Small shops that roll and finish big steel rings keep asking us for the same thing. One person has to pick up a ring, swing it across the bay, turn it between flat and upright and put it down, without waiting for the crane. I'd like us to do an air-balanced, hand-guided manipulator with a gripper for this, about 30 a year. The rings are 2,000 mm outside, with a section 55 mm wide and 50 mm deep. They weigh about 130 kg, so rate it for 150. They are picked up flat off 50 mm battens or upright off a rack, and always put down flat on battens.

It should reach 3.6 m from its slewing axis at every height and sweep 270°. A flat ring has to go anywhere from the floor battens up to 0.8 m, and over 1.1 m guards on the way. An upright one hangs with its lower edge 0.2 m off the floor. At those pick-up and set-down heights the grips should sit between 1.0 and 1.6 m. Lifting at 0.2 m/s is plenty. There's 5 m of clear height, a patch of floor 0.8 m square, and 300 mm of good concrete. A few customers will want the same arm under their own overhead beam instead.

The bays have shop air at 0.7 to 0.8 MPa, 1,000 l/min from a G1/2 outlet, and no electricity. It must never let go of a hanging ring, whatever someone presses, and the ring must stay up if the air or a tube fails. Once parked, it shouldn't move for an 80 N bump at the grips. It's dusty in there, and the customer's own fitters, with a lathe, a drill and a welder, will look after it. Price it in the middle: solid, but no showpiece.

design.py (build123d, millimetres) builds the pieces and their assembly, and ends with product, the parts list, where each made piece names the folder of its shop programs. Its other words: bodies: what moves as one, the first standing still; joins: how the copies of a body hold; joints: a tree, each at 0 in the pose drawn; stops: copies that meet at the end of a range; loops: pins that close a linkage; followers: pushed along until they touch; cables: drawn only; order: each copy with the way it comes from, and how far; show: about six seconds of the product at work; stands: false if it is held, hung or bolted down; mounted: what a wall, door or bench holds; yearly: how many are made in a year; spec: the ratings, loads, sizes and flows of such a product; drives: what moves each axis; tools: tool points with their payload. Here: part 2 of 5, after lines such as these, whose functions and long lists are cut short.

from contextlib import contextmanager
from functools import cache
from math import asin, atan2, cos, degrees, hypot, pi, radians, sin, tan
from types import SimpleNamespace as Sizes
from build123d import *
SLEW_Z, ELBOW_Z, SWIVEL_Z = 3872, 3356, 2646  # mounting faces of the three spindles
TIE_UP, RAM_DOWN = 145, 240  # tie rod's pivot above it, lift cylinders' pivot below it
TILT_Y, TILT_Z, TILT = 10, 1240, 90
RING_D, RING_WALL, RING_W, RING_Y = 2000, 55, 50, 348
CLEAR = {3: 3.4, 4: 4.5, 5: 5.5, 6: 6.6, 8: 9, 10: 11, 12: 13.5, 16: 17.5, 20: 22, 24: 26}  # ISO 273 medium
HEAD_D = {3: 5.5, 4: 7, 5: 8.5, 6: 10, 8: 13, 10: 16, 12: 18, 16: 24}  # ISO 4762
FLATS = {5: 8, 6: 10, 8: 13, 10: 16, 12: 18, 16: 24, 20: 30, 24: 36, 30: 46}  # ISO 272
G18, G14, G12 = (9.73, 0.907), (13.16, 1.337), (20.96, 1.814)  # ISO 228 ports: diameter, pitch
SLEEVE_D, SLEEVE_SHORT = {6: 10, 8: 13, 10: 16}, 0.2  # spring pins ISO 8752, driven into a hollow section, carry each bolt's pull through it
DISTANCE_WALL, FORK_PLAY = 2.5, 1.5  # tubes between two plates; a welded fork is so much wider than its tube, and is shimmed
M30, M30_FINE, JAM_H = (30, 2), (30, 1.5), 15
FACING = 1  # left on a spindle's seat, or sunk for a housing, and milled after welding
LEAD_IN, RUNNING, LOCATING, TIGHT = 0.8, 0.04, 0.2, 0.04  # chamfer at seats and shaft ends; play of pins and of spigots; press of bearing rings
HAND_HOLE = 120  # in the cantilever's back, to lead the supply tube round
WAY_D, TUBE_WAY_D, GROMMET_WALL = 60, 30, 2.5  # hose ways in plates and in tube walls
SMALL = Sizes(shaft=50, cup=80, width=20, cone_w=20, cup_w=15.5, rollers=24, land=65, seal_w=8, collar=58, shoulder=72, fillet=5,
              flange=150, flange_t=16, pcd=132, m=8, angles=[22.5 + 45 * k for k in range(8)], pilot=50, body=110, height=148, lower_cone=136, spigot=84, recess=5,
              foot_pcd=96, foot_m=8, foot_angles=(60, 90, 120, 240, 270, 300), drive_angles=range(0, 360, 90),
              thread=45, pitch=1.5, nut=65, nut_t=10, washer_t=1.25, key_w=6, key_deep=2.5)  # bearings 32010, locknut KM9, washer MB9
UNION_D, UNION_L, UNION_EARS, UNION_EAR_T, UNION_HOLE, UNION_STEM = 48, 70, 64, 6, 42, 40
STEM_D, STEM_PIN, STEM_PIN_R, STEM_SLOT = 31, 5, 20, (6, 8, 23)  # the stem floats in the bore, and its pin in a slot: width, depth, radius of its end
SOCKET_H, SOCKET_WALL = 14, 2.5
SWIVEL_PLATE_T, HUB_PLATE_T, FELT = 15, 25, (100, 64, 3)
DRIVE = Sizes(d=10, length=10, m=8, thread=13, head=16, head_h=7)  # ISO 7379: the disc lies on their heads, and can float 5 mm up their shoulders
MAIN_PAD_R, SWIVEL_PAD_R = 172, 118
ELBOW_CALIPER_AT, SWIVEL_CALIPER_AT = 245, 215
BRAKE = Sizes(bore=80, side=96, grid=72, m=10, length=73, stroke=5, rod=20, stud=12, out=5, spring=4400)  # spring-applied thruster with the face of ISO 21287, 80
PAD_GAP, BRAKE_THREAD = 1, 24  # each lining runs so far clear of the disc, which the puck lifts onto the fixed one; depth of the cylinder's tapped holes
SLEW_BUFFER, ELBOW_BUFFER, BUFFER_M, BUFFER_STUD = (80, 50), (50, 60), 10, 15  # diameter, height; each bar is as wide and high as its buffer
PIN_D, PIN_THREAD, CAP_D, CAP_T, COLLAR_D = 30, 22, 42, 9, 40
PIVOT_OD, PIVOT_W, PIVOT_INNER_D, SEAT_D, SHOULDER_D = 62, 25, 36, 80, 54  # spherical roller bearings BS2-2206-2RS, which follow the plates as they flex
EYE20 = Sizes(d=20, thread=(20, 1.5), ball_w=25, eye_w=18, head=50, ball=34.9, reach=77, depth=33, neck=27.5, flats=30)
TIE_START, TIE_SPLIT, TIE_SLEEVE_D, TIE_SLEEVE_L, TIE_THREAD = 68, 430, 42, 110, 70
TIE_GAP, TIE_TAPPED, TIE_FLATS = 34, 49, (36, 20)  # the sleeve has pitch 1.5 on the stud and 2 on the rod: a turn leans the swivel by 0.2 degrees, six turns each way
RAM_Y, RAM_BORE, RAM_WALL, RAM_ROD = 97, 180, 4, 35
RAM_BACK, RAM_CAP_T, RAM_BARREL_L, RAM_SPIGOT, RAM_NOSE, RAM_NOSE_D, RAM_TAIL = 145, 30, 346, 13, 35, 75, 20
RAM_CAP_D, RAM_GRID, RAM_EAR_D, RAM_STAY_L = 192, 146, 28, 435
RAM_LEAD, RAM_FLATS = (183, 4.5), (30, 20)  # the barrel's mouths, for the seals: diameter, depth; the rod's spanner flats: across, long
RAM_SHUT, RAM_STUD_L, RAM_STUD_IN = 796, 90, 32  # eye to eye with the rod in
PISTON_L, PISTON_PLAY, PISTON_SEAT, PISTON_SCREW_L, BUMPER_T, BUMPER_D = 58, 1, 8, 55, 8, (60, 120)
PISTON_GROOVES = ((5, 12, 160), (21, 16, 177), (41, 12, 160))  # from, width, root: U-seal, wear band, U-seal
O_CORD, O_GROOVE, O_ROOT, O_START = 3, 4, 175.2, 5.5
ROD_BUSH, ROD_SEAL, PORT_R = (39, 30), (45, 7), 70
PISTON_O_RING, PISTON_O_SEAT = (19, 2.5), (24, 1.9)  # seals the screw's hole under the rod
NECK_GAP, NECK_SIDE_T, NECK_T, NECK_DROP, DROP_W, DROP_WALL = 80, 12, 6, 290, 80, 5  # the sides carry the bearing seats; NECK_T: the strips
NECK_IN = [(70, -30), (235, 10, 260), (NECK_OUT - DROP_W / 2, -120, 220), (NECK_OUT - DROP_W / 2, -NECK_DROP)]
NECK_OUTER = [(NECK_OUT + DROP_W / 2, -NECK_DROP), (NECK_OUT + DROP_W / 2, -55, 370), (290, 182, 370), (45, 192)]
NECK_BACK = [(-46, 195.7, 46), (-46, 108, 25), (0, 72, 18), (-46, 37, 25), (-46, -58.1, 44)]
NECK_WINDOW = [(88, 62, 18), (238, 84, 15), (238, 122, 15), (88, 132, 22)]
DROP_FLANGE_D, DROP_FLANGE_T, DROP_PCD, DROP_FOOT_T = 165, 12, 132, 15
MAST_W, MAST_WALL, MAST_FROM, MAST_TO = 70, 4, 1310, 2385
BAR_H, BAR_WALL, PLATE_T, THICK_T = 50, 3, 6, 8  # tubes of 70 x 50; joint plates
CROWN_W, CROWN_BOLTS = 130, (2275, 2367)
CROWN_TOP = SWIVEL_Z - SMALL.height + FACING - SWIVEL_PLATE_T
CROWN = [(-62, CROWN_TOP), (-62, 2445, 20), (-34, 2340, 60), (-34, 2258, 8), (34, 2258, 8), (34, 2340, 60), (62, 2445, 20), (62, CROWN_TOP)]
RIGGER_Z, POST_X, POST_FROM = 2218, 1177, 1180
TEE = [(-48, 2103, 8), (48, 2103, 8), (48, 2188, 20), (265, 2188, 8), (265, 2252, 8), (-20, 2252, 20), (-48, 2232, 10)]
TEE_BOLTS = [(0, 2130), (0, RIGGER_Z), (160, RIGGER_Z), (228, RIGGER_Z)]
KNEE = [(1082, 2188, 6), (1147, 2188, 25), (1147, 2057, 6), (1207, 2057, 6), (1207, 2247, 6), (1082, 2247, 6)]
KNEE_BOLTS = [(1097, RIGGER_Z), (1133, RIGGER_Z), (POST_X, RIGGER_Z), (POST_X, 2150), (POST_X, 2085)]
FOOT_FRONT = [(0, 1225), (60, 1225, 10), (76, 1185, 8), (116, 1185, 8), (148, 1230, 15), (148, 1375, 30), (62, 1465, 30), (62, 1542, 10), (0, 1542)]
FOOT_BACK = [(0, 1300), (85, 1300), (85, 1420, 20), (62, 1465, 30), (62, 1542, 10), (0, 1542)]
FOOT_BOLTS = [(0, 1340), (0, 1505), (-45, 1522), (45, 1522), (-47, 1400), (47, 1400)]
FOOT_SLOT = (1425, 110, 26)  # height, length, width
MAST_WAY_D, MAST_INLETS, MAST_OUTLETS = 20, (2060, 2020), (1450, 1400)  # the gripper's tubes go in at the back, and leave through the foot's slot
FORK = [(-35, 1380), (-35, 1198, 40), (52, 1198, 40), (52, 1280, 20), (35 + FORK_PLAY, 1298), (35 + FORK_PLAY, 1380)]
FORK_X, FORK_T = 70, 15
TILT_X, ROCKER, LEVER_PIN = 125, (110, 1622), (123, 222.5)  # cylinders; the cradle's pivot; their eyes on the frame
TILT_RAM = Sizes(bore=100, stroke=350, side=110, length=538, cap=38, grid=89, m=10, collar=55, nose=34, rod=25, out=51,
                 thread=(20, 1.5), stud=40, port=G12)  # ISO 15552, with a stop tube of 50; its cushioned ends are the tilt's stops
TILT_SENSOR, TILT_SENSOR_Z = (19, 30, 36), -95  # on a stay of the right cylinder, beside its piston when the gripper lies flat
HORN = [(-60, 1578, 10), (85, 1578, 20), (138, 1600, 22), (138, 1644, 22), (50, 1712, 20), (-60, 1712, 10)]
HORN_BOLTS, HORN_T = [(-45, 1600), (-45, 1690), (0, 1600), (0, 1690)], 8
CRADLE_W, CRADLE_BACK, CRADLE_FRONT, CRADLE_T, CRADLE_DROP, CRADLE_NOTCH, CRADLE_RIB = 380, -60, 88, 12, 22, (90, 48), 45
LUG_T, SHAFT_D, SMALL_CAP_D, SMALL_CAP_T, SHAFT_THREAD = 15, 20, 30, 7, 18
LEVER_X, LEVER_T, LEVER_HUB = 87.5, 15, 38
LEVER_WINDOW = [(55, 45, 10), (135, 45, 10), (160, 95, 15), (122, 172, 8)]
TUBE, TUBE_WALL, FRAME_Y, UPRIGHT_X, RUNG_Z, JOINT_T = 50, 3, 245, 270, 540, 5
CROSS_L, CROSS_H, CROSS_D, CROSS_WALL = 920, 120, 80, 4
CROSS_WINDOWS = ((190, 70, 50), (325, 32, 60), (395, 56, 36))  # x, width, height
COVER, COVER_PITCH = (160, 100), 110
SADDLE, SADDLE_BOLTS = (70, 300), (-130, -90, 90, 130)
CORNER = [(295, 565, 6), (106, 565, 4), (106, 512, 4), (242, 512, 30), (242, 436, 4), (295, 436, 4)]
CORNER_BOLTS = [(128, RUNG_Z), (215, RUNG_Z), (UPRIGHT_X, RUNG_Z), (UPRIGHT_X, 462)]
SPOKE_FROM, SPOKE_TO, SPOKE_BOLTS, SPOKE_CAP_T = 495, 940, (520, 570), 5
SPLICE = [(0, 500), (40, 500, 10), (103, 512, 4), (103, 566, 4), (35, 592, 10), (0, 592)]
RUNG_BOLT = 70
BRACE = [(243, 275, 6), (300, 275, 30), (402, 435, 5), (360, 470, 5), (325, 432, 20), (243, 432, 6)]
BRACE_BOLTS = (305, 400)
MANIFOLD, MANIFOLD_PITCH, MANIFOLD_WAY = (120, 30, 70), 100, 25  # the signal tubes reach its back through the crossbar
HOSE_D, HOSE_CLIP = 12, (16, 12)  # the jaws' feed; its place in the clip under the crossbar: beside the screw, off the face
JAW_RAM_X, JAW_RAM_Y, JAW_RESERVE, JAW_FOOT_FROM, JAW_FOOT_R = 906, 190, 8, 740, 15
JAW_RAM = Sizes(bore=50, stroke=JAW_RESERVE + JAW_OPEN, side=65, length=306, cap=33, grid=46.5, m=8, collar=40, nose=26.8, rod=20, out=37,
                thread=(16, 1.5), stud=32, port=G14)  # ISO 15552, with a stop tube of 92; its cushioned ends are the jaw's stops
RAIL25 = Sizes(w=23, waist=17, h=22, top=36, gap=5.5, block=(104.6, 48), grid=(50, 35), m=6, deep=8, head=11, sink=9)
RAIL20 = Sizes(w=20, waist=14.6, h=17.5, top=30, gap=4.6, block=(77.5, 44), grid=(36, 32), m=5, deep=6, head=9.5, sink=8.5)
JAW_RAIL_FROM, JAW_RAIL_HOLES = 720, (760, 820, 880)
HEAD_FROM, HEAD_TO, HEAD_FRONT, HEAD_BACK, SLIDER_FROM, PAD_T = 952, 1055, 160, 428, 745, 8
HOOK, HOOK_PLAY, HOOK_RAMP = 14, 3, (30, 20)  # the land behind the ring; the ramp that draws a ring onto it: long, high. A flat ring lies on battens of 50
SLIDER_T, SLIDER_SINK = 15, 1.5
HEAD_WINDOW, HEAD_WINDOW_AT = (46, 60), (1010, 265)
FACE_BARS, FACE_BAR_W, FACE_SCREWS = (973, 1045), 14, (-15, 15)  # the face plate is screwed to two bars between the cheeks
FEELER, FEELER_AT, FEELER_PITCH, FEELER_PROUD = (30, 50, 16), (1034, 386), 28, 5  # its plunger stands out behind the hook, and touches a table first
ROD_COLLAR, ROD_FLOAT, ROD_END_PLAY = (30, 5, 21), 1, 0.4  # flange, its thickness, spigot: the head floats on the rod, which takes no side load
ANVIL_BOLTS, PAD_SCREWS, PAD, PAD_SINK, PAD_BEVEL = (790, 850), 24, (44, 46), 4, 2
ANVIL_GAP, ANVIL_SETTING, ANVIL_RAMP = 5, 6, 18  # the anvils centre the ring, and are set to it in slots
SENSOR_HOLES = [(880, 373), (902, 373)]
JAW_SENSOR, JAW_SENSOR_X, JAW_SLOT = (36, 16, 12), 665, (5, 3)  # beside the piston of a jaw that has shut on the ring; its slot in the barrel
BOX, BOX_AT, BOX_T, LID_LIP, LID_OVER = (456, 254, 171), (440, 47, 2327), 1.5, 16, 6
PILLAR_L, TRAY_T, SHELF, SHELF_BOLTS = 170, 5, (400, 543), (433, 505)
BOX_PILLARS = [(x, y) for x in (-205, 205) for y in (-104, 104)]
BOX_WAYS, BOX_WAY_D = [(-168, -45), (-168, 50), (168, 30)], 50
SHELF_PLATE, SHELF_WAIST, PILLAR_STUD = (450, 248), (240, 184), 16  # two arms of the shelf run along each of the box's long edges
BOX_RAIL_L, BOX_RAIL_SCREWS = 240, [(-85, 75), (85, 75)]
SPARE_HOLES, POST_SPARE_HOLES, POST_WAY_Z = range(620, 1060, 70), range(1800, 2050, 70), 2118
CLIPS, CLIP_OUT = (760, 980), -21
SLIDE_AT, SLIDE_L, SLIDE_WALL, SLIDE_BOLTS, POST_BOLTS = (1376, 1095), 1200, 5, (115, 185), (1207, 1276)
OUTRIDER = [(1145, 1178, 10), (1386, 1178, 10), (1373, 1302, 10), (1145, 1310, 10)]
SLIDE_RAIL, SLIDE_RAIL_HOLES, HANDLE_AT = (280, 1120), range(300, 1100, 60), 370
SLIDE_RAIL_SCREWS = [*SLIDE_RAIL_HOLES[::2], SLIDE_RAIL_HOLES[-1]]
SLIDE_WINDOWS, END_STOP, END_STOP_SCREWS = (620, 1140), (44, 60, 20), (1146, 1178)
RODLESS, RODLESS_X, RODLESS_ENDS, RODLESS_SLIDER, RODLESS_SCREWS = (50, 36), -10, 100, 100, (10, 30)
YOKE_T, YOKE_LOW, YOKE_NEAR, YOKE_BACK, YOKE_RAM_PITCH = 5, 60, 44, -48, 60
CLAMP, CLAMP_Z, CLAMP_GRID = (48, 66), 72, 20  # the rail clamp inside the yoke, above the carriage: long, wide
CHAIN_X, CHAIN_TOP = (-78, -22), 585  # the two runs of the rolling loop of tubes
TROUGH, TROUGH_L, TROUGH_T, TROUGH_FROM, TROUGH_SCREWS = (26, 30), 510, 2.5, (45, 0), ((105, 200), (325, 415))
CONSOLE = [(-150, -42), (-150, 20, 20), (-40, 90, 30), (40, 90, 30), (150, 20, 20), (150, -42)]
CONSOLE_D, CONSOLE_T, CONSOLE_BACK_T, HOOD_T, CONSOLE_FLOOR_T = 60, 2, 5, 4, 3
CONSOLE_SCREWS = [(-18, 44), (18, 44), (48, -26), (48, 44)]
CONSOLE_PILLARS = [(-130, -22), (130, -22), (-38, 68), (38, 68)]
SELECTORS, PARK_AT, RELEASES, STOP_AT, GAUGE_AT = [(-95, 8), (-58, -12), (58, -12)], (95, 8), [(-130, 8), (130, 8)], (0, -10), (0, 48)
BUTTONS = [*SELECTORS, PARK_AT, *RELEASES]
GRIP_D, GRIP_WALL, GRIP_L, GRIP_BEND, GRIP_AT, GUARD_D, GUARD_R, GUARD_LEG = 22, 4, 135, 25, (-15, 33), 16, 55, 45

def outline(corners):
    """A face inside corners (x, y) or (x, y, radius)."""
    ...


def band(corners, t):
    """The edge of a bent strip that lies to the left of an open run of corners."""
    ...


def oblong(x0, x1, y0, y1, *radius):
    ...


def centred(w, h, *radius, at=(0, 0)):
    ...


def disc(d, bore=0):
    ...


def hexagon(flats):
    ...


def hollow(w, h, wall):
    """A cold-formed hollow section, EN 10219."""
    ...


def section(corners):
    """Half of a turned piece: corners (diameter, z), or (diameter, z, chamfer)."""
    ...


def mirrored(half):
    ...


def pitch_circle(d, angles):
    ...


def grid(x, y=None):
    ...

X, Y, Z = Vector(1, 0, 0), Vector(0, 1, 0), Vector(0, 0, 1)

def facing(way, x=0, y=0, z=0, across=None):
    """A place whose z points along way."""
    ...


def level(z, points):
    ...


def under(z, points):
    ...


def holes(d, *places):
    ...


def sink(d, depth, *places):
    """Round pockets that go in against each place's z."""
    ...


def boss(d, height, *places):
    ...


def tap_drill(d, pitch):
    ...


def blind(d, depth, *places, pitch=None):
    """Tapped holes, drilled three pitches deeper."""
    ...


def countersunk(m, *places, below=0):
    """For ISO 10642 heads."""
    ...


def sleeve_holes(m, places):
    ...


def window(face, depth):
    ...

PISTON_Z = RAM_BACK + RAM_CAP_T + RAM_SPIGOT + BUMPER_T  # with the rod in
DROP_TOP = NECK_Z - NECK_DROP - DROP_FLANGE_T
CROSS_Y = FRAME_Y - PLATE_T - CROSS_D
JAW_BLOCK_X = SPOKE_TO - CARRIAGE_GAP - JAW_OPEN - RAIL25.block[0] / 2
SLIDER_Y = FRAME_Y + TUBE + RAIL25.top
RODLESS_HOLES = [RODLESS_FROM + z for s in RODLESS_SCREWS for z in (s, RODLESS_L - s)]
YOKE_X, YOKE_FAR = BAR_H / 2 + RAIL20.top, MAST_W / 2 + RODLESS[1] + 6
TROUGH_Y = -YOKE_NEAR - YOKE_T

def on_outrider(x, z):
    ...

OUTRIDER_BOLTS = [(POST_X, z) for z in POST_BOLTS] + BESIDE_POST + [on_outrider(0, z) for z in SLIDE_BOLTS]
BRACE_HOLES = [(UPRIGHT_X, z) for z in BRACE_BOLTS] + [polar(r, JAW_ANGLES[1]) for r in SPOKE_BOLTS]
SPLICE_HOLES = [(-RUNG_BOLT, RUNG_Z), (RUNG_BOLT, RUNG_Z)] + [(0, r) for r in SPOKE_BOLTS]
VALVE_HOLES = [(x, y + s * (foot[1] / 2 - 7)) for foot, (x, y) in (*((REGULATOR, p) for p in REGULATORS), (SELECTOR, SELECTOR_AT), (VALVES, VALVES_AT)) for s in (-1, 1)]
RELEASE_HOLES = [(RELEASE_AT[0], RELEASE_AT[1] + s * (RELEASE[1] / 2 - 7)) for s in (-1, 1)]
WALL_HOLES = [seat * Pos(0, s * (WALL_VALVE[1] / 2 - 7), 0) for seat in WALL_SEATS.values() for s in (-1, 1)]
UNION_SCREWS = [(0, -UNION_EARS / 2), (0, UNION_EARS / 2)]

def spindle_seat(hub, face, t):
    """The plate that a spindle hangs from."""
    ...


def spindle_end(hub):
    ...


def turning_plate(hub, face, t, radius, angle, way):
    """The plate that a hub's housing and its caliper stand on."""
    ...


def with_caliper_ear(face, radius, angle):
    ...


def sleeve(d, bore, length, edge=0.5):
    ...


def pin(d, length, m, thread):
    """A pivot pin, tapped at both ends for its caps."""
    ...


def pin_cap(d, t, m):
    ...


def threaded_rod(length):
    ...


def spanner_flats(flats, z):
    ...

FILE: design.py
def make_tie_sleeve():
    d, fine, coarse, far = M30[0], tap_drill(*M30_FINE), tap_drill(*M30), TIE_SLEEVE_L - TIE_TAPPED
    with BuildPart() as tube:
        revolve(section([(d, 0), (TIE_SLEEVE_D, 0, 1.5), (TIE_SLEEVE_D, TIE_SLEEVE_L, 1.5), (d, TIE_SLEEVE_L), (d, far), (coarse, far),
                         (coarse, TIE_TAPPED + 4), (fine, TIE_TAPPED + 4), (fine, TIE_TAPPED), (d, TIE_TAPPED)]))
        spanner_flats(TIE_FLATS, TIE_SLEEVE_L / 2)
    return tube.part


def make_neck_side():
    with BuildPart() as plate:
        extrude(outline(NECK_IN + NECK_OUTER + NECK_BACK), NECK_SIDE_T)
        window(outline(NECK_WINDOW), NECK_SIDE_T)
        holes(SHOULDER_D, (0, 0), (0, TIE_UP))
    return plate.part


def make_neck_inner_strip():
    with BuildPart() as strip:
        extrude(band(NECK_IN, NECK_T), NECK_GAP)
    return strip.part


def make_neck_outer_strip():
    with BuildPart() as strip:
        extrude(band(NECK_OUTER, NECK_T), NECK_GAP)
    return strip.part


DROP_BOLTS = pitch_circle(DROP_PCD, range(0, 360, 90))


def make_drop_flange():
    with BuildPart() as plate:
        extrude(disc(DROP_FLANGE_D, WAY_D - 10), DROP_FLANGE_T)
        holes(CLEAR[12], *DROP_BOLTS)
    return plate.part


DROP_L = round(DROP_TOP - DROP_FLANGE_T - SWIVEL_Z - DROP_FOOT_T, 2)


def make_drop_tube():
    with BuildPart() as tube:
        extrude(hollow(DROP_W, DROP_W, DROP_WALL), DROP_L)
    return tube.part


def make_drop_foot():
    return spindle_seat(SMALL, disc(SMALL.flange + 10), DROP_FOOT_T)


# ================================================================ lift cylinder
def ram_cap_outline():
    """A square cap whose corners are drawn in to the stays."""
    half, ear = RAM_CAP_D / 2, (RAM_GRID + RAM_EAR_D) / 2
    quarter = [(half, -35, 60), (half, 35, 60), (ear, ear, RAM_EAR_D / 2)]
    return outline([(*tuple(Vector(x, y).rotate(Axis.Z, turn))[:2], r) for turn in range(0, 360, 90) for x, y, r in quarter])


def ram_spigot():
    """Corners of the spigot that enters the barrel, with its O-ring groove."""
    d, start = RAM_BORE - LOCATING, RAM_CAP_T + O_START
    return [(d, RAM_CAP_T), (d, start), (O_ROOT, start), (O_ROOT, start + O_GROOVE), (d, start + O_GROOVE), (d, RAM_CAP_T + RAM_SPIGOT, 1)]


RAM_PORT = facing(X, RAM_CAP_D / 2, 0, RAM_CAP_T / 2)


def ram_cap(tail, length, bore):
    with BuildPart() as cap:
        extrude(ram_cap_outline(), RAM_CAP_T)
        revolve(section([(0, -length), (tail, -length, 1.5), (tail, RAM_CAP_T), *ram_spigot(), (0, RAM_CAP_T + RAM_SPIGOT)]))
        holes(CLEAR[12], *grid(RAM_GRID))
        sink(G12[0], 13, RAM_PORT)
        sink(tap_drill(*G12), RAM_CAP_D / 2 - PORT_R + 8, RAM_PORT)
        with Locations(RAM_PORT * Pos(0, 0, PORT_R - RAM_CAP_D / 2 - 8) * Rot(180, 0, 0)):  # the drill's point
            Cone(tap_drill(*G12) / 2, 0, 0.3 * tap_drill(*G12), align=(Align.CENTER, Align.CENTER, Align.MIN), mode=Mode.SUBTRACT)
        sink(12, RAM_SPIGOT + RAM_CAP_T / 2, Pos(PORT_R, 0, RAM_CAP_T + RAM_SPIGOT))
        revolve(section(bore), mode=Mode.SUBTRACT)
    return cap.part


def make_ram_rear_cap():
    thread, floor = RAM_STUD_IN + 3 - RAM_TAIL, RAM_STUD_IN + 9 - RAM_TAIL
    return ram_cap(RAM_NOSE_D, RAM_TAIL, [(0, -RAM_TAIL), (M30[0], -RAM_TAIL), (M30[0], thread), (tap_drill(*M30), thread), (tap_drill(*M30), floor), (0, floor)])


def make_ram_front_cap():
    inside, seal = RAM_CAP_T + RAM_SPIGOT, ROD_SEAL[1] + 1 - RAM_NOSE
    return ram_cap(RAM_NOSE_D, RAM_NOSE, [(0, -RAM_NOSE), (ROD_SEAL[0], -RAM_NOSE), (ROD_SEAL[0], seal), (RAM_ROD + 1, seal), (RAM_ROD + 1, inside - ROD_BUSH[1] - 1),
                                         (ROD_BUSH[0], inside - ROD_BUSH[1] - 1), (ROD_BUSH[0], inside), (0, inside)])


def make_ram_barrel():
    (mouth, lead), outside = RAM_LEAD, RAM_BORE + 2 * RAM_WALL
    with BuildPart() as tube:
        revolve(section([(mouth, 0), (outside, 0), (outside, RAM_BARREL_L), (mouth, RAM_BARREL_L), (RAM_BORE, RAM_BARREL_L - lead), (RAM_BORE, lead)]))
    return tube.part


def make_ram_piston():
    d = RAM_BORE - PISTON_PLAY
    grooves = [corner for z, w, root in PISTON_GROOVES for corner in ((d, z), (root, z), (root, z + w), (d, z + w))]
    with BuildPart() as piston:
        revolve(section([(0, 0), (d, 0, 1), *grooves, (d, PISTON_L, 1), (0, PISTON_L)]))
        holes(CLEAR[16], (0, 0))
        sink(26, 20, facing(-Z))
        sink(RAM_ROD, PISTON_SEAT, Pos(0, 0, PISTON_L))
        sink(*PISTON_O_SEAT, Pos(0, 0, PISTON_L - PISTON_SEAT))
    return piston.part


RAM_ROD_Z = PISTON_Z + PISTON_L - PISTON_SEAT
RAM_ROD_THREAD = 60
RAM_ROD_L = RAM_SHUT - TIE_START - RAM_ROD_Z
RAM_FLATS_Z = RAM_ROD_L - RAM_ROD_THREAD - RAM_FLATS[1]  # outside the wiper with the rod in


def make_ram_rod():
    shoulder = RAM_ROD_L - RAM_ROD_THREAD
    with BuildPart() as rod:
        revolve(section([(0, 0), (RAM_ROD - RUNNING, 0, LEAD_IN), (RAM_ROD - RUNNING, shoulder - 3, 1.5), (27, shoulder - 3), (27, shoulder + 2), (M30[0], shoulder + 2),
                         (M30[0], RAM_ROD_L, 1.5), (0, RAM_ROD_L)]))
        blind(16, 32, facing(-Z))
        spanner_flats(RAM_FLATS, RAM_FLATS_Z)
    return rod.part


def make_ram_stud():
    return threaded_rod(RAM_STUD_L)


def make_ram_bumper():
    with BuildPart() as ring:
        extrude(disc(BUMPER_D[1], BUMPER_D[0]), BUMPER_T)
    return ring.part


# ================================================================ mast and tilt
def through_y(z_values, start=0):
    return [facing(Y, z=z - start) for z in z_values]


def through_x(z_values, start=0):
    return [facing(X, z=z - start) for z in z_values]


# Where bolts cross each tube, in the tube's own frame.
MAST_WAYS = through_y([z for x, z in TEE_BOLTS + FOOT_BOLTS if x == 0], MAST_FROM) + through_x([*CROWN_BOLTS, *(z for y, z in HORN_BOLTS if y == 0)], MAST_FROM)
MAST_TUBE_WAYS = [facing(s * Y, 0, s * MAST_W / 2, z) for s, heights in ((1, MAST_INLETS), (-1, MAST_OUTLETS)) for z in heights]
OUTRIGGER_FROM, UPRIGHT_END, RUNG_FROM = MAST_W / 2 + 1, RUNG_Z + TUBE / 2, TUBE / 2 + 1
OUTRIGGER_WAYS = through_y([*SHELF_BOLTS, *(x for x, _ in TEE_BOLTS + KNEE_BOLTS if 0 < x < POST_X)], OUTRIGGER_FROM)
POST_WAYS, SLIDE_WAYS = through_y([*POST_BOLTS, *(z for x, z in KNEE_BOLTS if x == POST_X)], POST_FROM), through_y(SLIDE_BOLTS)
UPRIGHT_WAYS = through_y([*SADDLE_BOLTS, *(s * z for s in (-1, 1) for z in (*BRACE_BOLTS, *(z for x, z in CORNER_BOLTS if x == UPRIGHT_X)))], -UPRIGHT_END)
RUNG_WAYS = through_y([RUNG_BOLT, *(x for x, _ in CORNER_BOLTS if x < UPRIGHT_X)], RUNG_FROM)
SPOKE_WAYS, SPOKE_RAIL_WAYS = through_y(SPOKE_BOLTS, SPOKE_FROM) + through_x(ANVIL_BOLTS, SPOKE_FROM), through_y(JAW_RAIL_HOLES, SPOKE_FROM)


def make_crown_plate():
    return turning_plate(SMALL, with_caliper_ear(centred(CROWN_W, CROWN_W, 25), SWIVEL_PAD_R, SWIVEL_CALIPER_AT), SWIVEL_PLATE_T, SWIVEL_PAD_R, SWIVEL_CALIPER_AT, UNION_HOLE)


def make_crown_cheek():
    with BuildPart() as plate:
        extrude(outline(CROWN), THICK_T)
        holes(CLEAR[10], *((0, z) for z in CROWN_BOLTS))
        window(centred(56, 34, 12, at=(0, CROWN_TOP - 50)), THICK_T)
    return plate.part


def make_mast():
    with BuildPart() as tube:
        extrude(hollow(MAST_W, MAST_W, MAST_WALL), MAST_TO - MAST_FROM)
        sleeve_holes(10, MAST_WAYS)
        sink(MAST_WAY_D, MAST_WALL, *(Pos(0, 0, -MAST_FROM) * way for way in MAST_TUBE_WAYS))
    return tube.part


def make_foot_front_plate():
    with BuildPart() as plate:
        extrude(outline(mirrored(FOOT_FRONT)), THICK_T)
        holes(CLEAR[10], *FOOT_BOLTS)
        window(centred(FOOT_SLOT[2], FOOT_SLOT[1], 12, at=(0, FOOT_SLOT[0])), THICK_T)
    return plate.part


def make_foot_back_plate():
    with BuildPart() as plate:
        extrude(outline(mirrored(FOOT_BACK)), THICK_T)
        holes(CLEAR[10], *FOOT_BOLTS)
    return plate.part


def make_distance_tube():
    with BuildPart() as tube:
        extrude(disc(SLEEVE_D[10], SLEEVE_D[10] - 2 * DISTANCE_WALL), MAST_W / 2, both=True)
    return tube.part


def make_fork_cheek():
    with BuildPart() as plate:
        extrude(outline(FORK), FORK_T)
        holes(PIN_D + 4, (TILT_Y, TILT_Z))  # for a flanged bush 30 x 34
    return plate.part


TILT_PIN_L, LEVER_SHAFT_L, ROCKER_PIN_L = 2 * (LEVER_X + LEVER_T) + 0.4, 2 * TILT_X + EYE20.ball_w + 0.4, CRADLE_NOTCH[0] + 2 * LUG_T + 0.4


def make_tilt_pin():
    return pin(PIN_D, TILT_PIN_L, 10, PIN_THREAD)


def make_lever_shaft():
    return pin(SHAFT_D, LEVER_SHAFT_L, 8, SHAFT_THREAD)


def make_rocker_pin():
    return pin(SHAFT_D, ROCKER_PIN_L, 8, SHAFT_THREAD)


def make_shaft_cap():
    return pin_cap(SMALL_CAP_D, SMALL_CAP_T, 8)


def make_lever_collar():
    return sleeve(SHAFT_D + 6, SHAFT_D + 0.2, TILT_X - EYE20.ball_w / 2 - LEVER_X - LEVER_T)


def make_cradle_horn():
    with BuildPart() as plate:
        extrude(outline(HORN), HORN_T)
        holes(CLEAR[10], *HORN_BOLTS)
        holes(SHAFT_D + 3, ROCKER)  # for a flanged bush 20 x 23
    return plate.part


TILT_SCREWS = [(s * TILT_X + x, y) for s in (-1, 1) for x, y in grid(TILT_RAM.grid)]


def make_cradle_plate():
    half, (notch, deep) = CRADLE_W / 2, CRADLE_NOTCH
    with BuildPart() as plate:
        extrude(outline(mirrored([(0, deep), (notch / 2, deep, 6), (notch / 2, CRADLE_BACK, 6), (half, CRADLE_BACK, 15), (half, CRADLE_FRONT, 4), (0, CRADLE_FRONT)])), CRADLE_T)
        holes(TILT_RAM.collar + 0.4, (-TILT_X, 0), (TILT_X, 0))
        holes(CLEAR[10], *TILT_SCREWS)
    return plate.part


def make_cradle_rib():
    half = CRADLE_W / 2 - 5
    with BuildPart() as plate:
        extrude(outline([(-half, 0), (half, 0), (half, CRADLE_RIB, 20), (-half, CRADLE_RIB, 20)]), THICK_T)
    return plate.part


def make_cradle_lug():
    with BuildPart() as plate:
        extrude(outline([(-34, -CRADLE_DROP), (60, -CRADLE_DROP), (18, 24, 24), (-24, 24, 22)]), LUG_T)
        holes(SHAFT_D, (0, 0))
    return plate.part


def make_tilt_lever():
    with BuildPart() as plate:
        extrude(outline([(-56, -LEVER_HUB, LEVER_HUB), (CROSS_Y, -LEVER_HUB), (CROSS_Y, CROSS_H / 2, 2 * CROSS_WALL), (228, CROSS_H / 2), (128, 288, 30)]), LEVER_T)
        window(outline(LEVER_WINDOW), LEVER_T)
        holes(PIN_D, (TILT_Y, 0))
        holes(SHAFT_D, LEVER_PIN)
    return plate.part


# ================================================================ gripper frame
COVER_SCREWS = [(s * CROSS_WINDOWS[0][0] + d * COVER_PITCH / 2, 0) for s in (-1, 1) for d in (-1, 1)]
HOSE_CLIP_SEAT = facing(-Z, -HOSE_CLIP[0], 0, -CROSS_H / 2, across=Y)

def make_crossbar():
    with BuildPart() as tube:
        extrude(Plane.YZ * hollow(CROSS_D, CROSS_H, CROSS_WALL), CROSS_L / 2, both=True)
        for x, w, h in CROSS_WINDOWS:
            for s in (-1, 1):
                window(Plane.XZ.offset(CROSS_D / 2 - CROSS_WALL) * centred(w, h, 8, at=(s * x, 0)), CROSS_WALL)
        sink(4, CROSS_WALL, *(facing(-Y, x, -CROSS_D / 2) for x, _ in COVER_SCREWS), *(facing(Y, s * MANIFOLD_PITCH / 2, CROSS_D / 2) for s in (-1, 1)), HOSE_CLIP_SEAT)
        sink(MAST_WAY_D, CROSS_WALL, facing(Y, MANIFOLD_WAY, CROSS_D / 2))
    return tube.part


def make_crossbar_cap():
    with BuildPart() as plate:
        extrude(centred(CROSS_D - CROSS_WALL, CROSS_H - CROSS_WALL, 1.5 * CROSS_WALL), PLATE_T)
        window(centred(34, 50, 8), PLATE_T)
    return plate.part


def make_crossbar_cover():
    with BuildPart() as plate:
        extrude(centred(COVER[0] - 10, COVER[1], 8), JOINT_T)
        holes(CLEAR[4], (-COVER_PITCH / 2, 0), (COVER_PITCH / 2, 0))
        window(centred(16, 40, 7), JOINT_T)
    return plate.part


def make_saddle():
    with BuildPart() as plate:
        extrude(centred(*SADDLE, 10), PLATE_T)
        holes(CLEAR[8], *((0, z) for z in SADDLE_BOLTS))
    return plate.part


def make_frame_upright():
    with BuildPart() as tube:
        extrude(hollow(TUBE, TUBE, TUBE_WALL), 2 * UPRIGHT_END)
        sleeve_holes(8, UPRIGHT_WAYS)
    return tube.part


def make_frame_rung():
    with BuildPart() as tube:
        extrude(hollow(TUBE, TUBE, TUBE_WALL), UPRIGHT_X - TUBE - 2)
        sleeve_holes(8, RUNG_WAYS)
    return tube.part


def make_corner_plate():
    with BuildPart() as plate:
        extrude(outline(CORNER), JOINT_T)
        holes(CLEAR[8], *CORNER_BOLTS)
        window(centred(36, 20, 5, at=(172, RUNG_Z)), JOINT_T)
        window(centred(20, 34, 5, at=(UPRIGHT_X, 501)), JOINT_T)
    return plate.part


def make_splice_plate():
    with BuildPart() as plate:
        extrude(outline(mirrored(SPLICE)), JOINT_T)
        holes(CLEAR[8], *SPLICE_HOLES)
    return plate.part


def make_brace_plate():
    with BuildPart() as plate:
        extrude(outline(BRACE), JOINT_T)
        holes(CLEAR[8], *BRACE_HOLES)
    return plate.part


# ================================================================ jaw
def make_spoke():
    with BuildPart() as tube:
        extrude(hollow(TUBE, TUBE, TUBE_WALL), SPOKE_TO - SPOKE_FROM)
        sleeve_holes(8, SPOKE_WAYS)
        sleeve_holes(6, SPOKE_RAIL_WAYS)
    return tube.part


def make_spoke_stop():
    with BuildPart() as plate:
        extrude(oblong(FRAME_Y + 2, SLIDER_Y - 5, 2 - TUBE / 2, TUBE / 2 - 2, 4), SPOKE_CAP_T)
    return plate.part


JAW_SCREWS = [facing(X, JAW_RAM_X + THICK_T, JAW_RAM_Y + y, z) for y, z in grid(JAW_RAM.grid)]


def make_jaw_foot():
    back, half = JAW_RAM_X + THICK_T, JAW_RAM.side / 2
    with BuildPart() as angle:
        extrude(band([(back, JAW_RAM_Y - half - 2), (back, FRAME_Y, JAW_FOOT_R + THICK_T), (JAW_FOOT_FROM, FRAME_Y)], THICK_T), half + 2, both=True)
        sink(JAW_RAM.collar + 0.4, THICK_T, facing(X, back, JAW_RAM_Y))
        sink(CLEAR[8], THICK_T, *JAW_SCREWS)
        sink(6, THICK_T, *(facing(Y, x, FRAME_Y) for x in JAW_RAIL_HOLES))
    return angle.part


HEAD_W = RAIL25.block[1]
JAW_BLOCK_SCREWS = [(JAW_BLOCK_X + x, z) for x, z in grid(*RAIL25.grid)]
FACE_HOLES = [(x, z) for x in FACE_BARS for z in FACE_SCREWS]
FEELER_HOLES = [(FEELER_AT[0], FEELER_AT[1] + s * FEELER_PITCH / 2) for s in (-1, 1)]
PAD_Y = RING_Y + RING_W / 2
ROD_PLATE_X = JAW_RAM_X + JAW_RAM.out + JAW_RESERVE + ROD_COLLAR[1] + ROD_END_PLAY


def make_jaw_slider():
    with BuildPart() as plate:
        extrude(oblong(SLIDER_FROM, HEAD_TO, -HEAD_W / 2, HEAD_W / 2, 2), SLIDER_T)
        countersunk(6, *under(0, JAW_BLOCK_SCREWS), below=SLIDER_SINK)
    return plate.part


def make_jaw_cheek():
    seat, behind, land = RING_D / 2 + PAD_T, RING_Y + RING_W + HOOK_PLAY, RING_D / 2 - HOOK
    tip = land - HOOK_RAMP[0]
    with BuildPart() as plate:
        extrude(outline([(HEAD_FROM, HEAD_FRONT), (HEAD_TO, HEAD_FRONT), (HEAD_TO, HEAD_BACK - 30, 15), (HEAD_TO - 25, HEAD_BACK, 10), (tip, HEAD_BACK, 3),
                         (tip, behind + HOOK_RAMP[1], 3), (land, behind, 10), (seat, behind, 3), (seat, SLIDER_Y + SLIDER_T - 4, 3), (HEAD_FROM, SLIDER_Y + SLIDER_T - 4, 3)]), PLATE_T)
        window(centred(*HEAD_WINDOW, 10, at=HEAD_WINDOW_AT), PLATE_T)
        holes(CLEAR[4], *FEELER_HOLES)
    return plate.part


def make_jaw_face_plate():
    with BuildPart() as plate:
        extrude(oblong(HEAD_FROM, HEAD_TO, -HEAD_W / 2 - PLATE_T, HEAD_W / 2 + PLATE_T, 6), PLATE_T)
        window(centred(44, 26, 5, at=(sum(FACE_BARS) / 2, 0)), PLATE_T)
        holes(CLEAR[5], *FACE_HOLES)
    return plate.part


def make_jaw_bar():
    with BuildPart() as bar:
        extrude(centred(FACE_BAR_W, HEAD_W), THICK_T)
        holes(5, *((0, z) for z in FACE_SCREWS))
    return bar.part


def make_jaw_rod_plate():
    with BuildPart() as plate:
        extrude(oblong(HEAD_FRONT, SLIDER_Y, -HEAD_W / 2, HEAD_W / 2), THICK_T)
        holes(ROD_COLLAR[2] + 2 * ROD_FLOAT, (JAW_RAM_Y, 0))
    return plate.part


def make_rod_collar():
    (flange, t, spigot), bore = ROD_COLLAR, JAW_RAM.thread[0] + 0.5
    end = t + THICK_T + ROD_END_PLAY
    with BuildPart() as collar:
        revolve(section([(bore, 0), (flange, 0, 0.5), (flange, t), (spigot, t), (spigot, end, 0.3), (bore, end)]))
    return collar.part


PAD_HOLES = [(0, -PAD_SCREWS / 2), (0, PAD_SCREWS / 2)]


def pad_plate(width):
    with BuildPart() as plate:
        extrude(centred(RING_W - 2, width), THICK_T)
        holes(5, *PAD_HOLES)
    return plate.part


def make_jaw_pad_plate():
    return pad_plate(HEAD_W)


def make_anvil_pad_plate():
    return pad_plate(TUBE + FORK_PLAY)


def make_jaw_pad():
    with BuildPart() as pad:
        extrude(centred(*PAD, 4), PAD_T)
        chamfer(pad.faces().sort_by(Axis.Z)[-1].edges(), PAD_BEVEL)
        holes(CLEAR[5], *PAD_HOLES)
        sink(10, PAD_SINK, *level(PAD_T, PAD_HOLES))
    return pad.part


ANVIL_X = RING_D / 2 - RING_WALL - ANVIL_GAP - PAD_T


def make_anvil_cheek():
    front, nose = FRAME_Y + 6, ANVIL_X + PAD_T - 1
    with BuildPart() as plate:
        extrude(outline([(ANVIL_BOLTS[0] - 20, front, 10), (ANVIL_BOLTS[1] + 22, front, 15), (nose, SLIDER_Y, 10), (nose, RING_Y + RING_W, 5),
                         (nose - ANVIL_RAMP, HEAD_BACK, 5), (850, RING_Y + RING_W + 5, 40), (ANVIL_BOLTS[0] - 20, 300, 20)]), PLATE_T)
        with BuildSketch(), Locations(*((x, FRAME_Y + TUBE / 2) for x in ANVIL_BOLTS)):
            SlotCenterToCenter(2 * ANVIL_SETTING, CLEAR[8])
        extrude(amount=PLATE_T, mode=Mode.SUBTRACT)
        holes(4, *SENSOR_HOLES)
    return plate.part


# ================================================================ outrigger, control box, handle
def make_tee_plate():
    with BuildPart() as plate:
        extrude(outline(TEE), PLATE_T)
        holes(CLEAR[10], *TEE_BOLTS)
    return plate.part


def make_outrigger():
    with BuildPart() as tube:
        extrude(hollow(BAR_H, MAST_W, BAR_WALL), POST_X - BAR_H / 2 - 1 - OUTRIGGER_FROM)
        sleeve_holes(10, OUTRIGGER_WAYS)
        sink(CLEAR[10], BAR_WALL, *(facing(-Y, 0, -MAST_W / 2, x - OUTRIGGER_FROM) for x in SPARE_HOLES))  # for cable ties
        sink(3, BAR_WALL, *(facing(X, BAR_H / 2, CLIP_OUT, x - OUTRIGGER_FROM) for x in CLIPS))
    return tube.part


def make_knee_plate():
    with BuildPart() as plate:
        extrude(outline(KNEE), PLATE_T)
        holes(CLEAR[10], *KNEE_BOLTS)
    return plate.part


def make_handle_post():
    with BuildPart() as tube:
        extrude(hollow(BAR_H, MAST_W, BAR_WALL), RIGGER_Z + BAR_H / 2 - POST_FROM)
        sleeve_holes(10, POST_WAYS)
        sink(CLEAR[10], BAR_WALL, *(facing(-Y, 0, -MAST_W / 2, z - POST_FROM) for z in POST_SPARE_HOLES))
        sink(TUBE_WAY_D, BAR_WALL, facing(-X, -BAR_H / 2, 0, POST_WAY_Z - POST_FROM))
    return tube.part


def make_outrider_plate():
    with BuildPart() as plate:
        extrude(outline(OUTRIDER), PLATE_T)
        holes(CLEAR[10], *OUTRIDER_BOLTS)
        holes(5, *(on_outrider(CHAIN_X[0], z) for z in TROUGH_SCREWS[0]))
    return plate.part


def make_slide_tube():
    with BuildPart() as tube:
        extrude(hollow(BAR_H, MAST_W, SLIDE_WALL), SLIDE_L)
        sleeve_holes(10, SLIDE_WAYS)
        holes(22, *through_y(SLIDE_WINDOWS))
        sink(5, SLIDE_WALL, *(facing(X, BAR_H / 2, 0, z) for z in (*SLIDE_RAIL_SCREWS, *END_STOP_SCREWS)), *(facing(Y, RODLESS_X, MAST_W / 2, z) for z in RODLESS_HOLES))
    return tube.part


def make_end_stop():
    wide, high, t = END_STOP
    with BuildPart() as block:
        extrude(centred(high, wide, 5, at=(sum(END_STOP_SCREWS) / 2, 0)), t)
        holes(CLEAR[5], *((z, 0) for z in END_STOP_SCREWS))
    return block.part


def make_shelf_cheek():
    with BuildPart() as plate:
        extrude(outline([(SHELF[0], BOX_AT[2] - TRAY_T), (SHELF[0], RIGGER_Z - 32, 10), (SHELF[1], RIGGER_Z - 32, 10), (SHELF[1], BOX_AT[2] - TRAY_T)]), PLATE_T)
        holes(CLEAR[10], *((x, RIGGER_Z) for x in SHELF_BOLTS))
    return plate.part


def make_box_shelf():
    end, edge, waist, arm = (size / 2 for size in (*SHELF_PLATE, *SHELF_WAIST))
    with BuildPart() as plate:
        extrude(outline(mirrored([(0, -edge), (end, -edge, 4), (end, -arm, 4), (waist, -arm, 10), (waist, arm, 10), (end, arm, 4), (end, edge, 4), (0, edge)])), TRAY_T)
        holes(5, *VALVE_HOLES)
        holes(CLEAR[6], *BOX_PILLARS)
    return plate.part


def tray(length, width, height):
    """Sheet folded up on four sides; the corners are notched."""
    notch = 2 * BOX_T + 0.5
    with BuildPart() as sheet:
        for plane, span, run in ((Plane.XZ, length, width), (Plane.YZ, width, length)):
            folds = [(-span / 2, height), (-span / 2, 0, 2 * BOX_T), (span / 2, 0, 2 * BOX_T), (span / 2, height)]
            extrude(plane * band(folds, BOX_T), run / 2 - notch, both=True)
    return sheet.part


def make_control_box():
    with BuildPart() as box:
        add(tray(*BOX))
        holes(CLEAR[6], *BOX_PILLARS)
        holes(CLEAR[5], *VALVE_HOLES, *RELEASE_HOLES)
        holes(BOX_WAY_D, *BOX_WAYS)
        sink(CLEAR[6], BOX_T, *(facing(-Y, x, -BOX[1] / 2, z) for x, z in BOX_RAIL_SCREWS))
        sink(CLEAR[5], BOX_T, *WALL_HOLES)
    return box.part


def make_box_lid():
    with BuildPart() as lid:
        add(tray(BOX[0] + 2 * LID_OVER, BOX[1] + 2 * LID_OVER, LID_LIP))
        holes(CLEAR[6], *BOX_PILLARS)
    return lid.part


YOKE_RAM_SCREWS = [facing(Y, RODLESS_X, YOKE_FAR + YOKE_T, z) for z in (-YOKE_RAM_PITCH / 2, YOKE_RAM_PITCH / 2)]
CLAMP_SCREWS = [facing(X, YOKE_X + YOKE_T, y, CLAMP_Z + z) for z, y in grid(CLAMP_GRID)]


def make_handle_yoke():
    outer, radius = YOKE_X + YOKE_T, 2 * YOKE_T
    with BuildPart() as yoke:
        folds = band([(YOKE_BACK, TROUGH_Y), (outer, TROUGH_Y, radius), (outer, YOKE_FAR + YOKE_T, radius), (YOKE_BACK + 15, YOKE_FAR + YOKE_T)], YOKE_T)
        extrude(Plane.XY.offset(-YOKE_LOW) * folds, YOKE_LOW + CLAMP_Z + CLAMP[0] / 2)
        countersunk(5, *CLAMP_SCREWS)
        sink(CLEAR[5], YOKE_T, *(facing(X, outer, y, z) for z, y in grid(*RAIL20.grid)), *YOKE_RAM_SCREWS)
        sink(5, YOKE_T, *(facing(X, outer, y, z) for y, z in CONSOLE_SCREWS))
        sink(5, YOKE_T, *(facing(-Y, CHAIN_X[1], TROUGH_Y, z - HANDLE_AT) for z in TROUGH_SCREWS[1]))
    return yoke.part


def chain_trough(k):
    """A channel behind one run of the rolling loop; the driver reaches its screws through the front flange."""
    (deep, wide), s = TROUGH, (-1, 1)[k]
    folds = [(-s * deep / 2, 0), (s * deep / 2, 0, 2 * TROUGH_T), (s * deep / 2, -wide, 2 * TROUGH_T), (-s * deep / 2, -wide)]
    heights = [z - TROUGH_FROM[k] for z in TROUGH_SCREWS[k]]
    with BuildPart() as channel:
        extrude(band(folds[::-s], TROUGH_T), TROUGH_L)
        sink(CLEAR[5], TROUGH_T, *through_y(heights))
        sink(11, TROUGH_T, *(facing(-Y, 0, -wide, z) for z in heights))
    return channel.part


def make_fixed_trough():
    return chain_trough(0)


def make_moving_trough():
    return chain_trough(1)


def make_console_back():
    with BuildPart() as plate:
        extrude(outline(CONSOLE), CONSOLE_BACK_T)
        holes(CLEAR[5], *CONSOLE_SCREWS)
        holes(5, *CONSOLE_PILLARS)
        window(centred(RAIL20.grid[1] + 14, RAIL20.grid[0] + 14, 6), CONSOLE_BACK_T)
    return plate.part


def make_console_hood():
    with BuildPart() as strip:
        extrude(band(CONSOLE[::-1], HOOD_T), CONSOLE_D)
    return strip.part


def make_console_floor():
    with BuildPart() as plate:
        extrude(centred(2 * (CONSOLE[-1][0] - HOOD_T), CONSOLE_D), CONSOLE_FLOOR_T)
        holes(TUBE_WAY_D, (0, 0))
    return plate.part


def make_console_face():
    with BuildPart() as plate:
        extrude(outline(CONSOLE), CONSOLE_T)
        holes(CLEAR[5], *CONSOLE_PILLARS)
        holes(22.3, *BUTTONS, STOP_AT, GAUGE_AT)  # IEC 60947-5-1, 22 mm
    return plate.part


def make_grip_tube():
    with BuildPart() as tube:
        extrude(disc(GRIP_D, GRIP_D - 2 * GRIP_WALL).moved(Pos(0, 0, -GRIP_D)), GRIP_L + GRIP_D)
        split(bisect_by=Plane.XY.rotated((0, GRIP_BEND, 0)))
    return tube.part


def make_console_guard():
    with BuildPart() as loop:
        with BuildLine():
            Line((-GUARD_R, 0), (-GUARD_R, -GUARD_LEG))
            CenterArc((0, -GUARD_LEG), GUARD_R, 180, 180)
            Line((GUARD_R, -GUARD_LEG), (GUARD_R, 0))
        sweep(facing(Y, -GUARD_R) * disc(GUARD_D, GUARD_D - 4))
    return loop.part


# ================================================================ bought parts, drawn simply
BOLT_HEAD_H = {8: 5.3, 10: 6.4, 12: 7.5, 16: 10, 20: 12.5}  # ISO 4017
BUTTON_HEAD = {5: (9.5, 2.75), 6: (10.5, 3.3)}  # ISO 7380
NUT_H = {5: 4.7, 12: 10.8, 16: 14.8, 20: 18, 24: 21.5}  # ISO 4032
LOCK_NUT_H = {6: 5.2, 8: 6.8, 10: 8.4, 12: 10.8}  # ISO 7040, below its insert


def socket(m, top):
    extrude(Plane.XY.offset(top) * hexagon(0.7 * m), -0.45 * m, mode=Mode.SUBTRACT)


@cache
def socket_screw(m, length):
    with BuildPart() as screw:
        revolve(section([(0, -length), (m, -length, 0.6), (m, 0), (HEAD_D[m], 0), (HEAD_D[m], m, 0.09 * m), (0, m)]))
        socket(m, m)
    return screw.part


@cache
def button_screw(m, length):
    d, h = BUTTON_HEAD[m]
    with BuildPart() as screw:
        revolve(section([(0, -length), (m, -length, 0.6), (m, 0), (d, 0), (d, 0.2 * h), (0.8 * d, 0.65 * h), (0.45 * d, h), (0, h)]))
        socket(0.8 * m, h)
    return screw.part


@cache
def countersunk_screw(m, length):
    with BuildPart() as screw:
        revolve(section([(0, -length), (m, -length, 0.6), (m, -0.62 * m), (2.24 * m, 0), (0, 0)]))
        socket(m, 0)
    return screw.part


def make_drive_screw():
    top = DRIVE.length + DRIVE.head_h
    with BuildPart() as screw:
        revolve(section([(0, -DRIVE.thread), (DRIVE.m, -DRIVE.thread, 0.6), (DRIVE.m, 0), (DRIVE.d, 0), (DRIVE.d, DRIVE.length), (DRIVE.head, DRIVE.length), (DRIVE.head, top, 0.6), (0, top)]))
        socket(DRIVE.m, top)
    return screw.part


@cache
def hexagon_bolt(m, length):
    with BuildPart() as bolt:
        extrude(hexagon(FLATS[m]), BOLT_HEAD_H[m])
        revolve(section([(0, -length), (m, -length, 0.6), (m, 0), (0, 0)]))
    return bolt.part


@cache
def stud(m, length):
    with BuildPart() as rod:
        revolve(section([(0, -length), (m, -length, 0.6), (m, 0), (0, 0)]))
    return rod.part


@cache
def nut(m, height):
    with BuildPart() as body:
        extrude(hexagon(FLATS[m]), height)
        holes(m, (0, 0))
    return body.part


@cache
def lock_nut(m):
    with BuildPart() as body:
        extrude(hexagon(FLATS[m]), LOCK_NUT_H[m])
        boss(0.9 * FLATS[m], LOCK_NUT_H[m] + 0.3 * m, Pos())
        holes(m, (0, 0))
    return body.part


@cache
def ring(d, bore, height):
    with BuildPart() as body:
        extrude(disc(d, bore), height)
    return body.part


@cache
def spacer_sleeve(m, width):
    """A spring pin as it sits in its hole, without its slit."""
    d, half = SLEEVE_D[m] + TIGHT, (width - SLEEVE_SHORT) / 2
    with BuildPart() as tube:
        revolve(section([(m + 0.5, -half), (d, -half, 0.4), (d, half, 0.4), (m + 0.5, half)]))
    return tube.part


def stop_buffer(d, height):
    with BuildPart() as buffer:
        revolve(section([(0, -BUFFER_STUD), (BUFFER_M, -BUFFER_STUD, 0.6), (BUFFER_M, 0), (d, 0), (d, height, 3), (0, height)]))
    return buffer.part


def fork_shim(bolts, m, margin):
    """Covers a group of bolts."""
    xs, ys = zip(*bolts)
    with BuildPart() as shim:
        extrude(oblong(min(xs) - margin, max(xs) + margin, min(ys) - margin, max(ys) + margin, 3), FORK_PLAY)
        holes(CLEAR[m], *bolts)
    return shim.part


def make_crown_shim():
    return fork_shim([(0, z) for z in CROWN_BOLTS], 10, 17)


def make_foot_shim():
    return fork_shim(FOOT_BOLTS, 10, 14)


def make_shelf_shim():
    return fork_shim([(x, RIGGER_Z) for x in SHELF_BOLTS], 10, 19)


def make_anvil_shim():
    return fork_shim([(x, FRAME_Y + TUBE / 2) for x in ANVIL_BOLTS], 8, 16)


def make_blanking_plug():
    with BuildPart() as plug:
        revolve(section([(0, 2), (HAND_HOLE + 8, 2, 1), (HAND_HOLE + 8, 0), (HAND_HOLE + 0.6, 0), (HAND_HOLE + 0.6, -10, 1), (HAND_HOLE - 6, -10), (HAND_HOLE - 6, 0), (0, 0)]))
    return plug.part


@cache
def o_ring(bore, cord):
    with BuildPart() as body:
        Torus((bore + cord) / 2, cord / 2)
    return body.part


@cache
def flanged_bush(bore, d, length, flange, t):
    with BuildPart() as bush:
        revolve(section([(bore, t - length), (d, t - length, 0.4), (d, 0), (flange, 0), (flange, t), (bore, t)]))
    return bush.part


@cache
def lip_seal(bore, d, width):
    """A U-section, open toward -z."""
    wall = (d - bore) / 3
    with BuildPart() as seal:
        revolve(section([(bore, 0), (bore + wall, 0), (bore + wall, width / 2), (d - wall, width / 2), (d - wall, 0), (d, 0), (d, width), (bore, width)]))
    return seal.part


@cache
def pillar(m, length, stud_l):
    with BuildPart() as post:
        extrude(hexagon(FLATS[m]), length)
        boss(m, stud_l, facing(-Z))
        sink(m, 2.5 * m, Pos(0, 0, length))
    return post.part


def raceway(hub):
    """Pitch diameter of the rollers, their diameter and their lean."""
    return (hub.shaft + hub.cup) / 2, 0.235 * (hub.cup - hub.shaft), 14


def taper_cup(hub):
    pitch, roller, lean = raceway(hub)
    bore = [pitch + roller / cos(radians(lean)) + 0.1 + 2 * (z - hub.width / 2) * tan(radians(lean)) for z in (0, hub.cup_w)]
    with BuildPart() as cup:
        revolve(section([(bore[0], 0), (hub.cup, 0, 1), (hub.cup, hub.cup_w), (bore[1], hub.cup_w)]))
    return cup.part


def taper_cone(hub):
    pitch, roller, lean = raceway(hub)
    low, rib = hub.width - hub.cone_w, 0.84 * hub.width
    track = [pitch - 0.9 * roller + 2 * (z - hub.width / 2) * tan(radians(lean)) for z in (low, rib)]
    with BuildPart() as cone:
        revolve(section([(hub.shaft, low), (track[0], low), (track[1], rib), (track[1] + 0.6 * roller, rib), (track[1] + 0.6 * roller, hub.width), (hub.shaft, hub.width, 1)]))
        with Locations(*(Rot(0, 0, 360 * k / hub.rollers) * Pos(pitch / 2, 0, hub.width / 2) * Rot(0, lean, 0) for k in range(hub.rollers))):
            Cylinder(roller / 2, 0.58 * hub.width)
    return cone.part


def slotted_nut(hub):
    with BuildPart() as body:
        revolve(section([(hub.thread, 0), (hub.nut, 0, 1), (hub.nut, hub.nut_t, 0.2 * hub.nut_t), (hub.thread, hub.nut_t)]))
        with PolarLocations(hub.nut / 2, 4):
            Box(0.06 * hub.nut, hub.key_w, 3 * hub.nut_t, mode=Mode.SUBTRACT)
    return body.part


def tab_washer(hub):
    with BuildPart() as washer:
        extrude(disc(hub.nut - 4, hub.thread + 0.2), hub.washer_t)
        extrude(oblong(hub.thread / 2 - hub.key_deep, hub.thread / 2 + 2, -hub.key_w / 2, hub.key_w / 2), hub.washer_t)
    return washer.part


def make_grease_nipple():
    with BuildPart() as nipple:
        extrude(hexagon(7), 3)
        revolve(section([(0, -5.5), (6, -5.5, 0.5), (6, 3), (4.5, 5), (6.5, 8), (4, 11), (0, 11)]))
    return nipple.part


def make_union_body():
    with BuildPart() as body:
        boss(UNION_D, UNION_L, facing(-Z))
        with BuildSketch():
            SlotCenterToCenter(UNION_EARS, 12, rotation=90)
        extrude(amount=-UNION_EAR_T)
        sink(STEM_D + 0.1, UNION_L - 15, Pos())
        sink(STEM_D + 5.1, 6.2, Pos(0, 0, 21.2 - UNION_L))  # its bearing keeps the stem in
        holes(CLEAR[5], *UNION_SCREWS)
    return body.part


def union_stem(hub, plate_t, sockets):
    """z from the underside of the turning plate."""
    foot, pin_z = 15.1 - UNION_L, hub.height - FACING + plate_t - spindle_end(hub) + STEM_SLOT[1] / 2
    with BuildPart() as stem:
        revolve(section([(0, foot), (STEM_D + 5, foot), (STEM_D + 5, foot + 6), (STEM_D, foot + 6), (STEM_D, UNION_STEM, 0.5), (0, UNION_STEM)]))
        boss(STEM_PIN, STEM_PIN_R, facing(-X, z=pin_z))
        for tube, x, y in sockets:
            boss(tube + 2 * SOCKET_WALL, SOCKET_H, Pos(x, y, UNION_STEM))
            sink(tube + 0.1, SOCKET_H, Pos(x, y, UNION_STEM + SOCKET_H))
    return stem.part


BRAKE_PORT = facing(X, BRAKE.side / 2, 0, 10, across=-Z)


def make_brake_cylinder():
    with BuildPart() as body:
        extrude(centred(BRAKE.side, BRAKE.side, 9), BRAKE.length)
        sink(BRAKE.bore, BRAKE.length - 28, Pos(0, 0, BRAKE.length - 14))
        sink(BRAKE.rod + 0.2, 14, Pos(0, 0, BRAKE.length))
        sink(BRAKE.m, BRAKE_THREAD, *level(BRAKE.length, grid(BRAKE.grid)), *under(0, grid(BRAKE.grid)))
        sink(G18[0], 6.5, BRAKE_PORT)
    return body.part


def make_brake_rod():
    with BuildPart() as rod:
        boss(BRAKE.bore - 0.2, BRAKE.length - 28 - BRAKE.stroke, Pos(0, 0, 14))
        boss(BRAKE.rod, BRAKE.length + BRAKE.out - 14, Pos(0, 0, 14))
        sink(BRAKE.stud, 18, Pos(0, 0, BRAKE.length + BRAKE.out))
    return rod.part


def ports(ram):
    return [facing(Y, 0, ram.side / 2, z, across=way) for z, way in ((-ram.cap / 2, -Z), (ram.cap / 2 - ram.length, -Z))]


def cover_section():
    """The strip that clips into a wide groove in the barrel."""
    face = 1.5 - JAW_RAM.side / 2
    return outline([(face - 1.5, -22), (face, -22), (face, -12), (face + 2.5, -15), (face + 2.5, 15), (face, 12), (face, 22), (face - 1.5, 22)])


JAW_FLANK = JAW_RAM.side / 2 - 1.5


def sensor_slot():
    wide, deep = JAW_SLOT
    return outline([(-wide / 2, JAW_FLANK), (-wide / 2 - 1, JAW_FLANK - deep), (wide / 2 + 1, JAW_FLANK - deep), (wide / 2, JAW_FLANK)])


def make_jaw_sensor():
    """Its foot is spread in the barrel's slot by a screw of its own."""
    length, wide, high = JAW_SENSOR
    with BuildPart() as valve:
        extrude(sensor_slot(), length / 2, both=True)
        extrude(oblong(-wide / 2, wide / 2, JAW_FLANK, JAW_FLANK + high, 1), length / 2, both=True)
    return valve.part


TILT_SENSOR_SEAT = Pos(0, 0, TILT_SENSOR_Z) * Rot(0, 0, 45) * Pos(TILT_RAM.bore / 2 + 3, 0, 0)


def make_tilt_sensor():
    high, wide, length = TILT_SENSOR
    with BuildPart() as valve:
        extrude(oblong(0, high, 8 - wide, 8, 2), length / 2, both=True)
        holes(9, (hypot(*grid(TILT_RAM.grid)[0]) - TILT_RAM.bore / 2 - 3, 0))  # clamps on the stay
    return valve.part


def iso_cylinder(ram, stays):
    """ISO 15552: the front face lies on z = 0, the ports face +y."""
    with BuildPart() as body:
        for z in (-ram.cap, -ram.length):
            extrude(Plane.XY.offset(z) * centred(ram.side, ram.side, ram.side / 9), ram.cap)
        extrude(Plane.XY.offset(-ram.cap) * (disc(ram.bore + 6) if stays else centred(ram.side - 3, ram.side - 3, 8)), 2 * ram.cap - ram.length)
        if stays:
            boss(9, ram.length - 2 * ram.cap, *under(-ram.cap, grid(ram.grid)))
        else:
            window(Plane.XY.offset(-ram.cap) * cover_section(), 2 * ram.cap - ram.length)
            window(Plane.XY.offset(-ram.cap) * sensor_slot(), 2 * ram.cap - ram.length)
        boss(ram.collar, ram.nose, Pos())
        boss(ram.collar, 4, facing(-Z, z=-ram.length))
        sink(ram.bore, ram.length - 2 * ram.cap, Pos(0, 0, -ram.cap))
        sink(ram.rod + 0.2, ram.nose + ram.cap, Pos(0, 0, ram.nose))
        sink(ram.m, 17, *level(0, grid(ram.grid)), *under(-ram.length, grid(ram.grid)))
        sink(ram.port[0], 11, *ports(ram))
    return body.part


def iso_rod(ram):
    rear, d = ram.cap - ram.length, ram.thread[0]
    front = -ram.cap - ram.stroke
    with BuildPart() as rod:
        revolve(section([(0, rear), (ram.bore - 0.2, rear), (ram.bore - 0.2, front), (ram.rod, front), (ram.rod, ram.out), (d, ram.out), (d, ram.out + ram.stud, 1), (0, ram.out + ram.stud)]))
    return rod.part


def make_sensor_cover():
    with BuildPart() as strip:
        extrude(Plane.XY.offset(-JAW_RAM.cap) * cover_section(), 2 * JAW_RAM.cap - JAW_RAM.length)
    return strip.part


def rod_end(eye):
    with BuildPart() as body:
        Cylinder(eye.head / 2, eye.eye_w, rotation=(90, 0, 0))
        fillet(body.edges().filter_by(GeomType.CIRCLE), 0.15 * eye.eye_w)
        revolve(section([(0, -eye.reach), (eye.neck, -eye.reach), (eye.neck, -0.7 * eye.head), (0.7 * eye.eye_w, -0.42 * eye.head), (0, -0.42 * eye.head)]))
        extrude(Plane.XY.offset(-eye.reach) * hexagon(eye.flats), eye.d / 2)
        sink(eye.thread[0], eye.depth, facing(-Z, z=-eye.reach))
        Sphere(eye.ball / 2 + 0.03, rotation=(90, 0, 0), mode=Mode.SUBTRACT)
    return body.part


def rod_end_ball(eye):
    with BuildPart() as ball:
        Sphere(eye.ball / 2, rotation=(90, 0, 0))
        Box(2 * eye.ball, eye.ball_w, 2 * eye.ball, mode=Mode.INTERSECT)
        holes(eye.d, facing(Y))
    return ball.part

def make_pivot_outer_ring():
    with BuildPart() as outer:
        revolve(section([(PIVOT_INNER_D + 0.2, 0.6), (SHOULDER_D - 1, 0.6), (SHOULDER_D - 1, 0), (PIVOT_OD, 0, 0.6), (PIVOT_OD, PIVOT_W, 0.6),
                         (57, PIVOT_W), (57, PIVOT_W - 0.6), (PIVOT_INNER_D + 0.2, PIVOT_W - 0.6)]))
    return outer.part


def rail_section(rail, play=0.0):
    w, n, h = rail.w / 2 + play, rail.waist / 2 + play, rail.h + play
    return Plane.YZ * outline(mirrored([(0, 0), (w, 0), (w, 0.3 * rail.h + play), (n, 0.45 * rail.h + play), (n, 0.6 * rail.h - play), (w, 0.75 * rail.h - play), (w, h), (0, h)]))
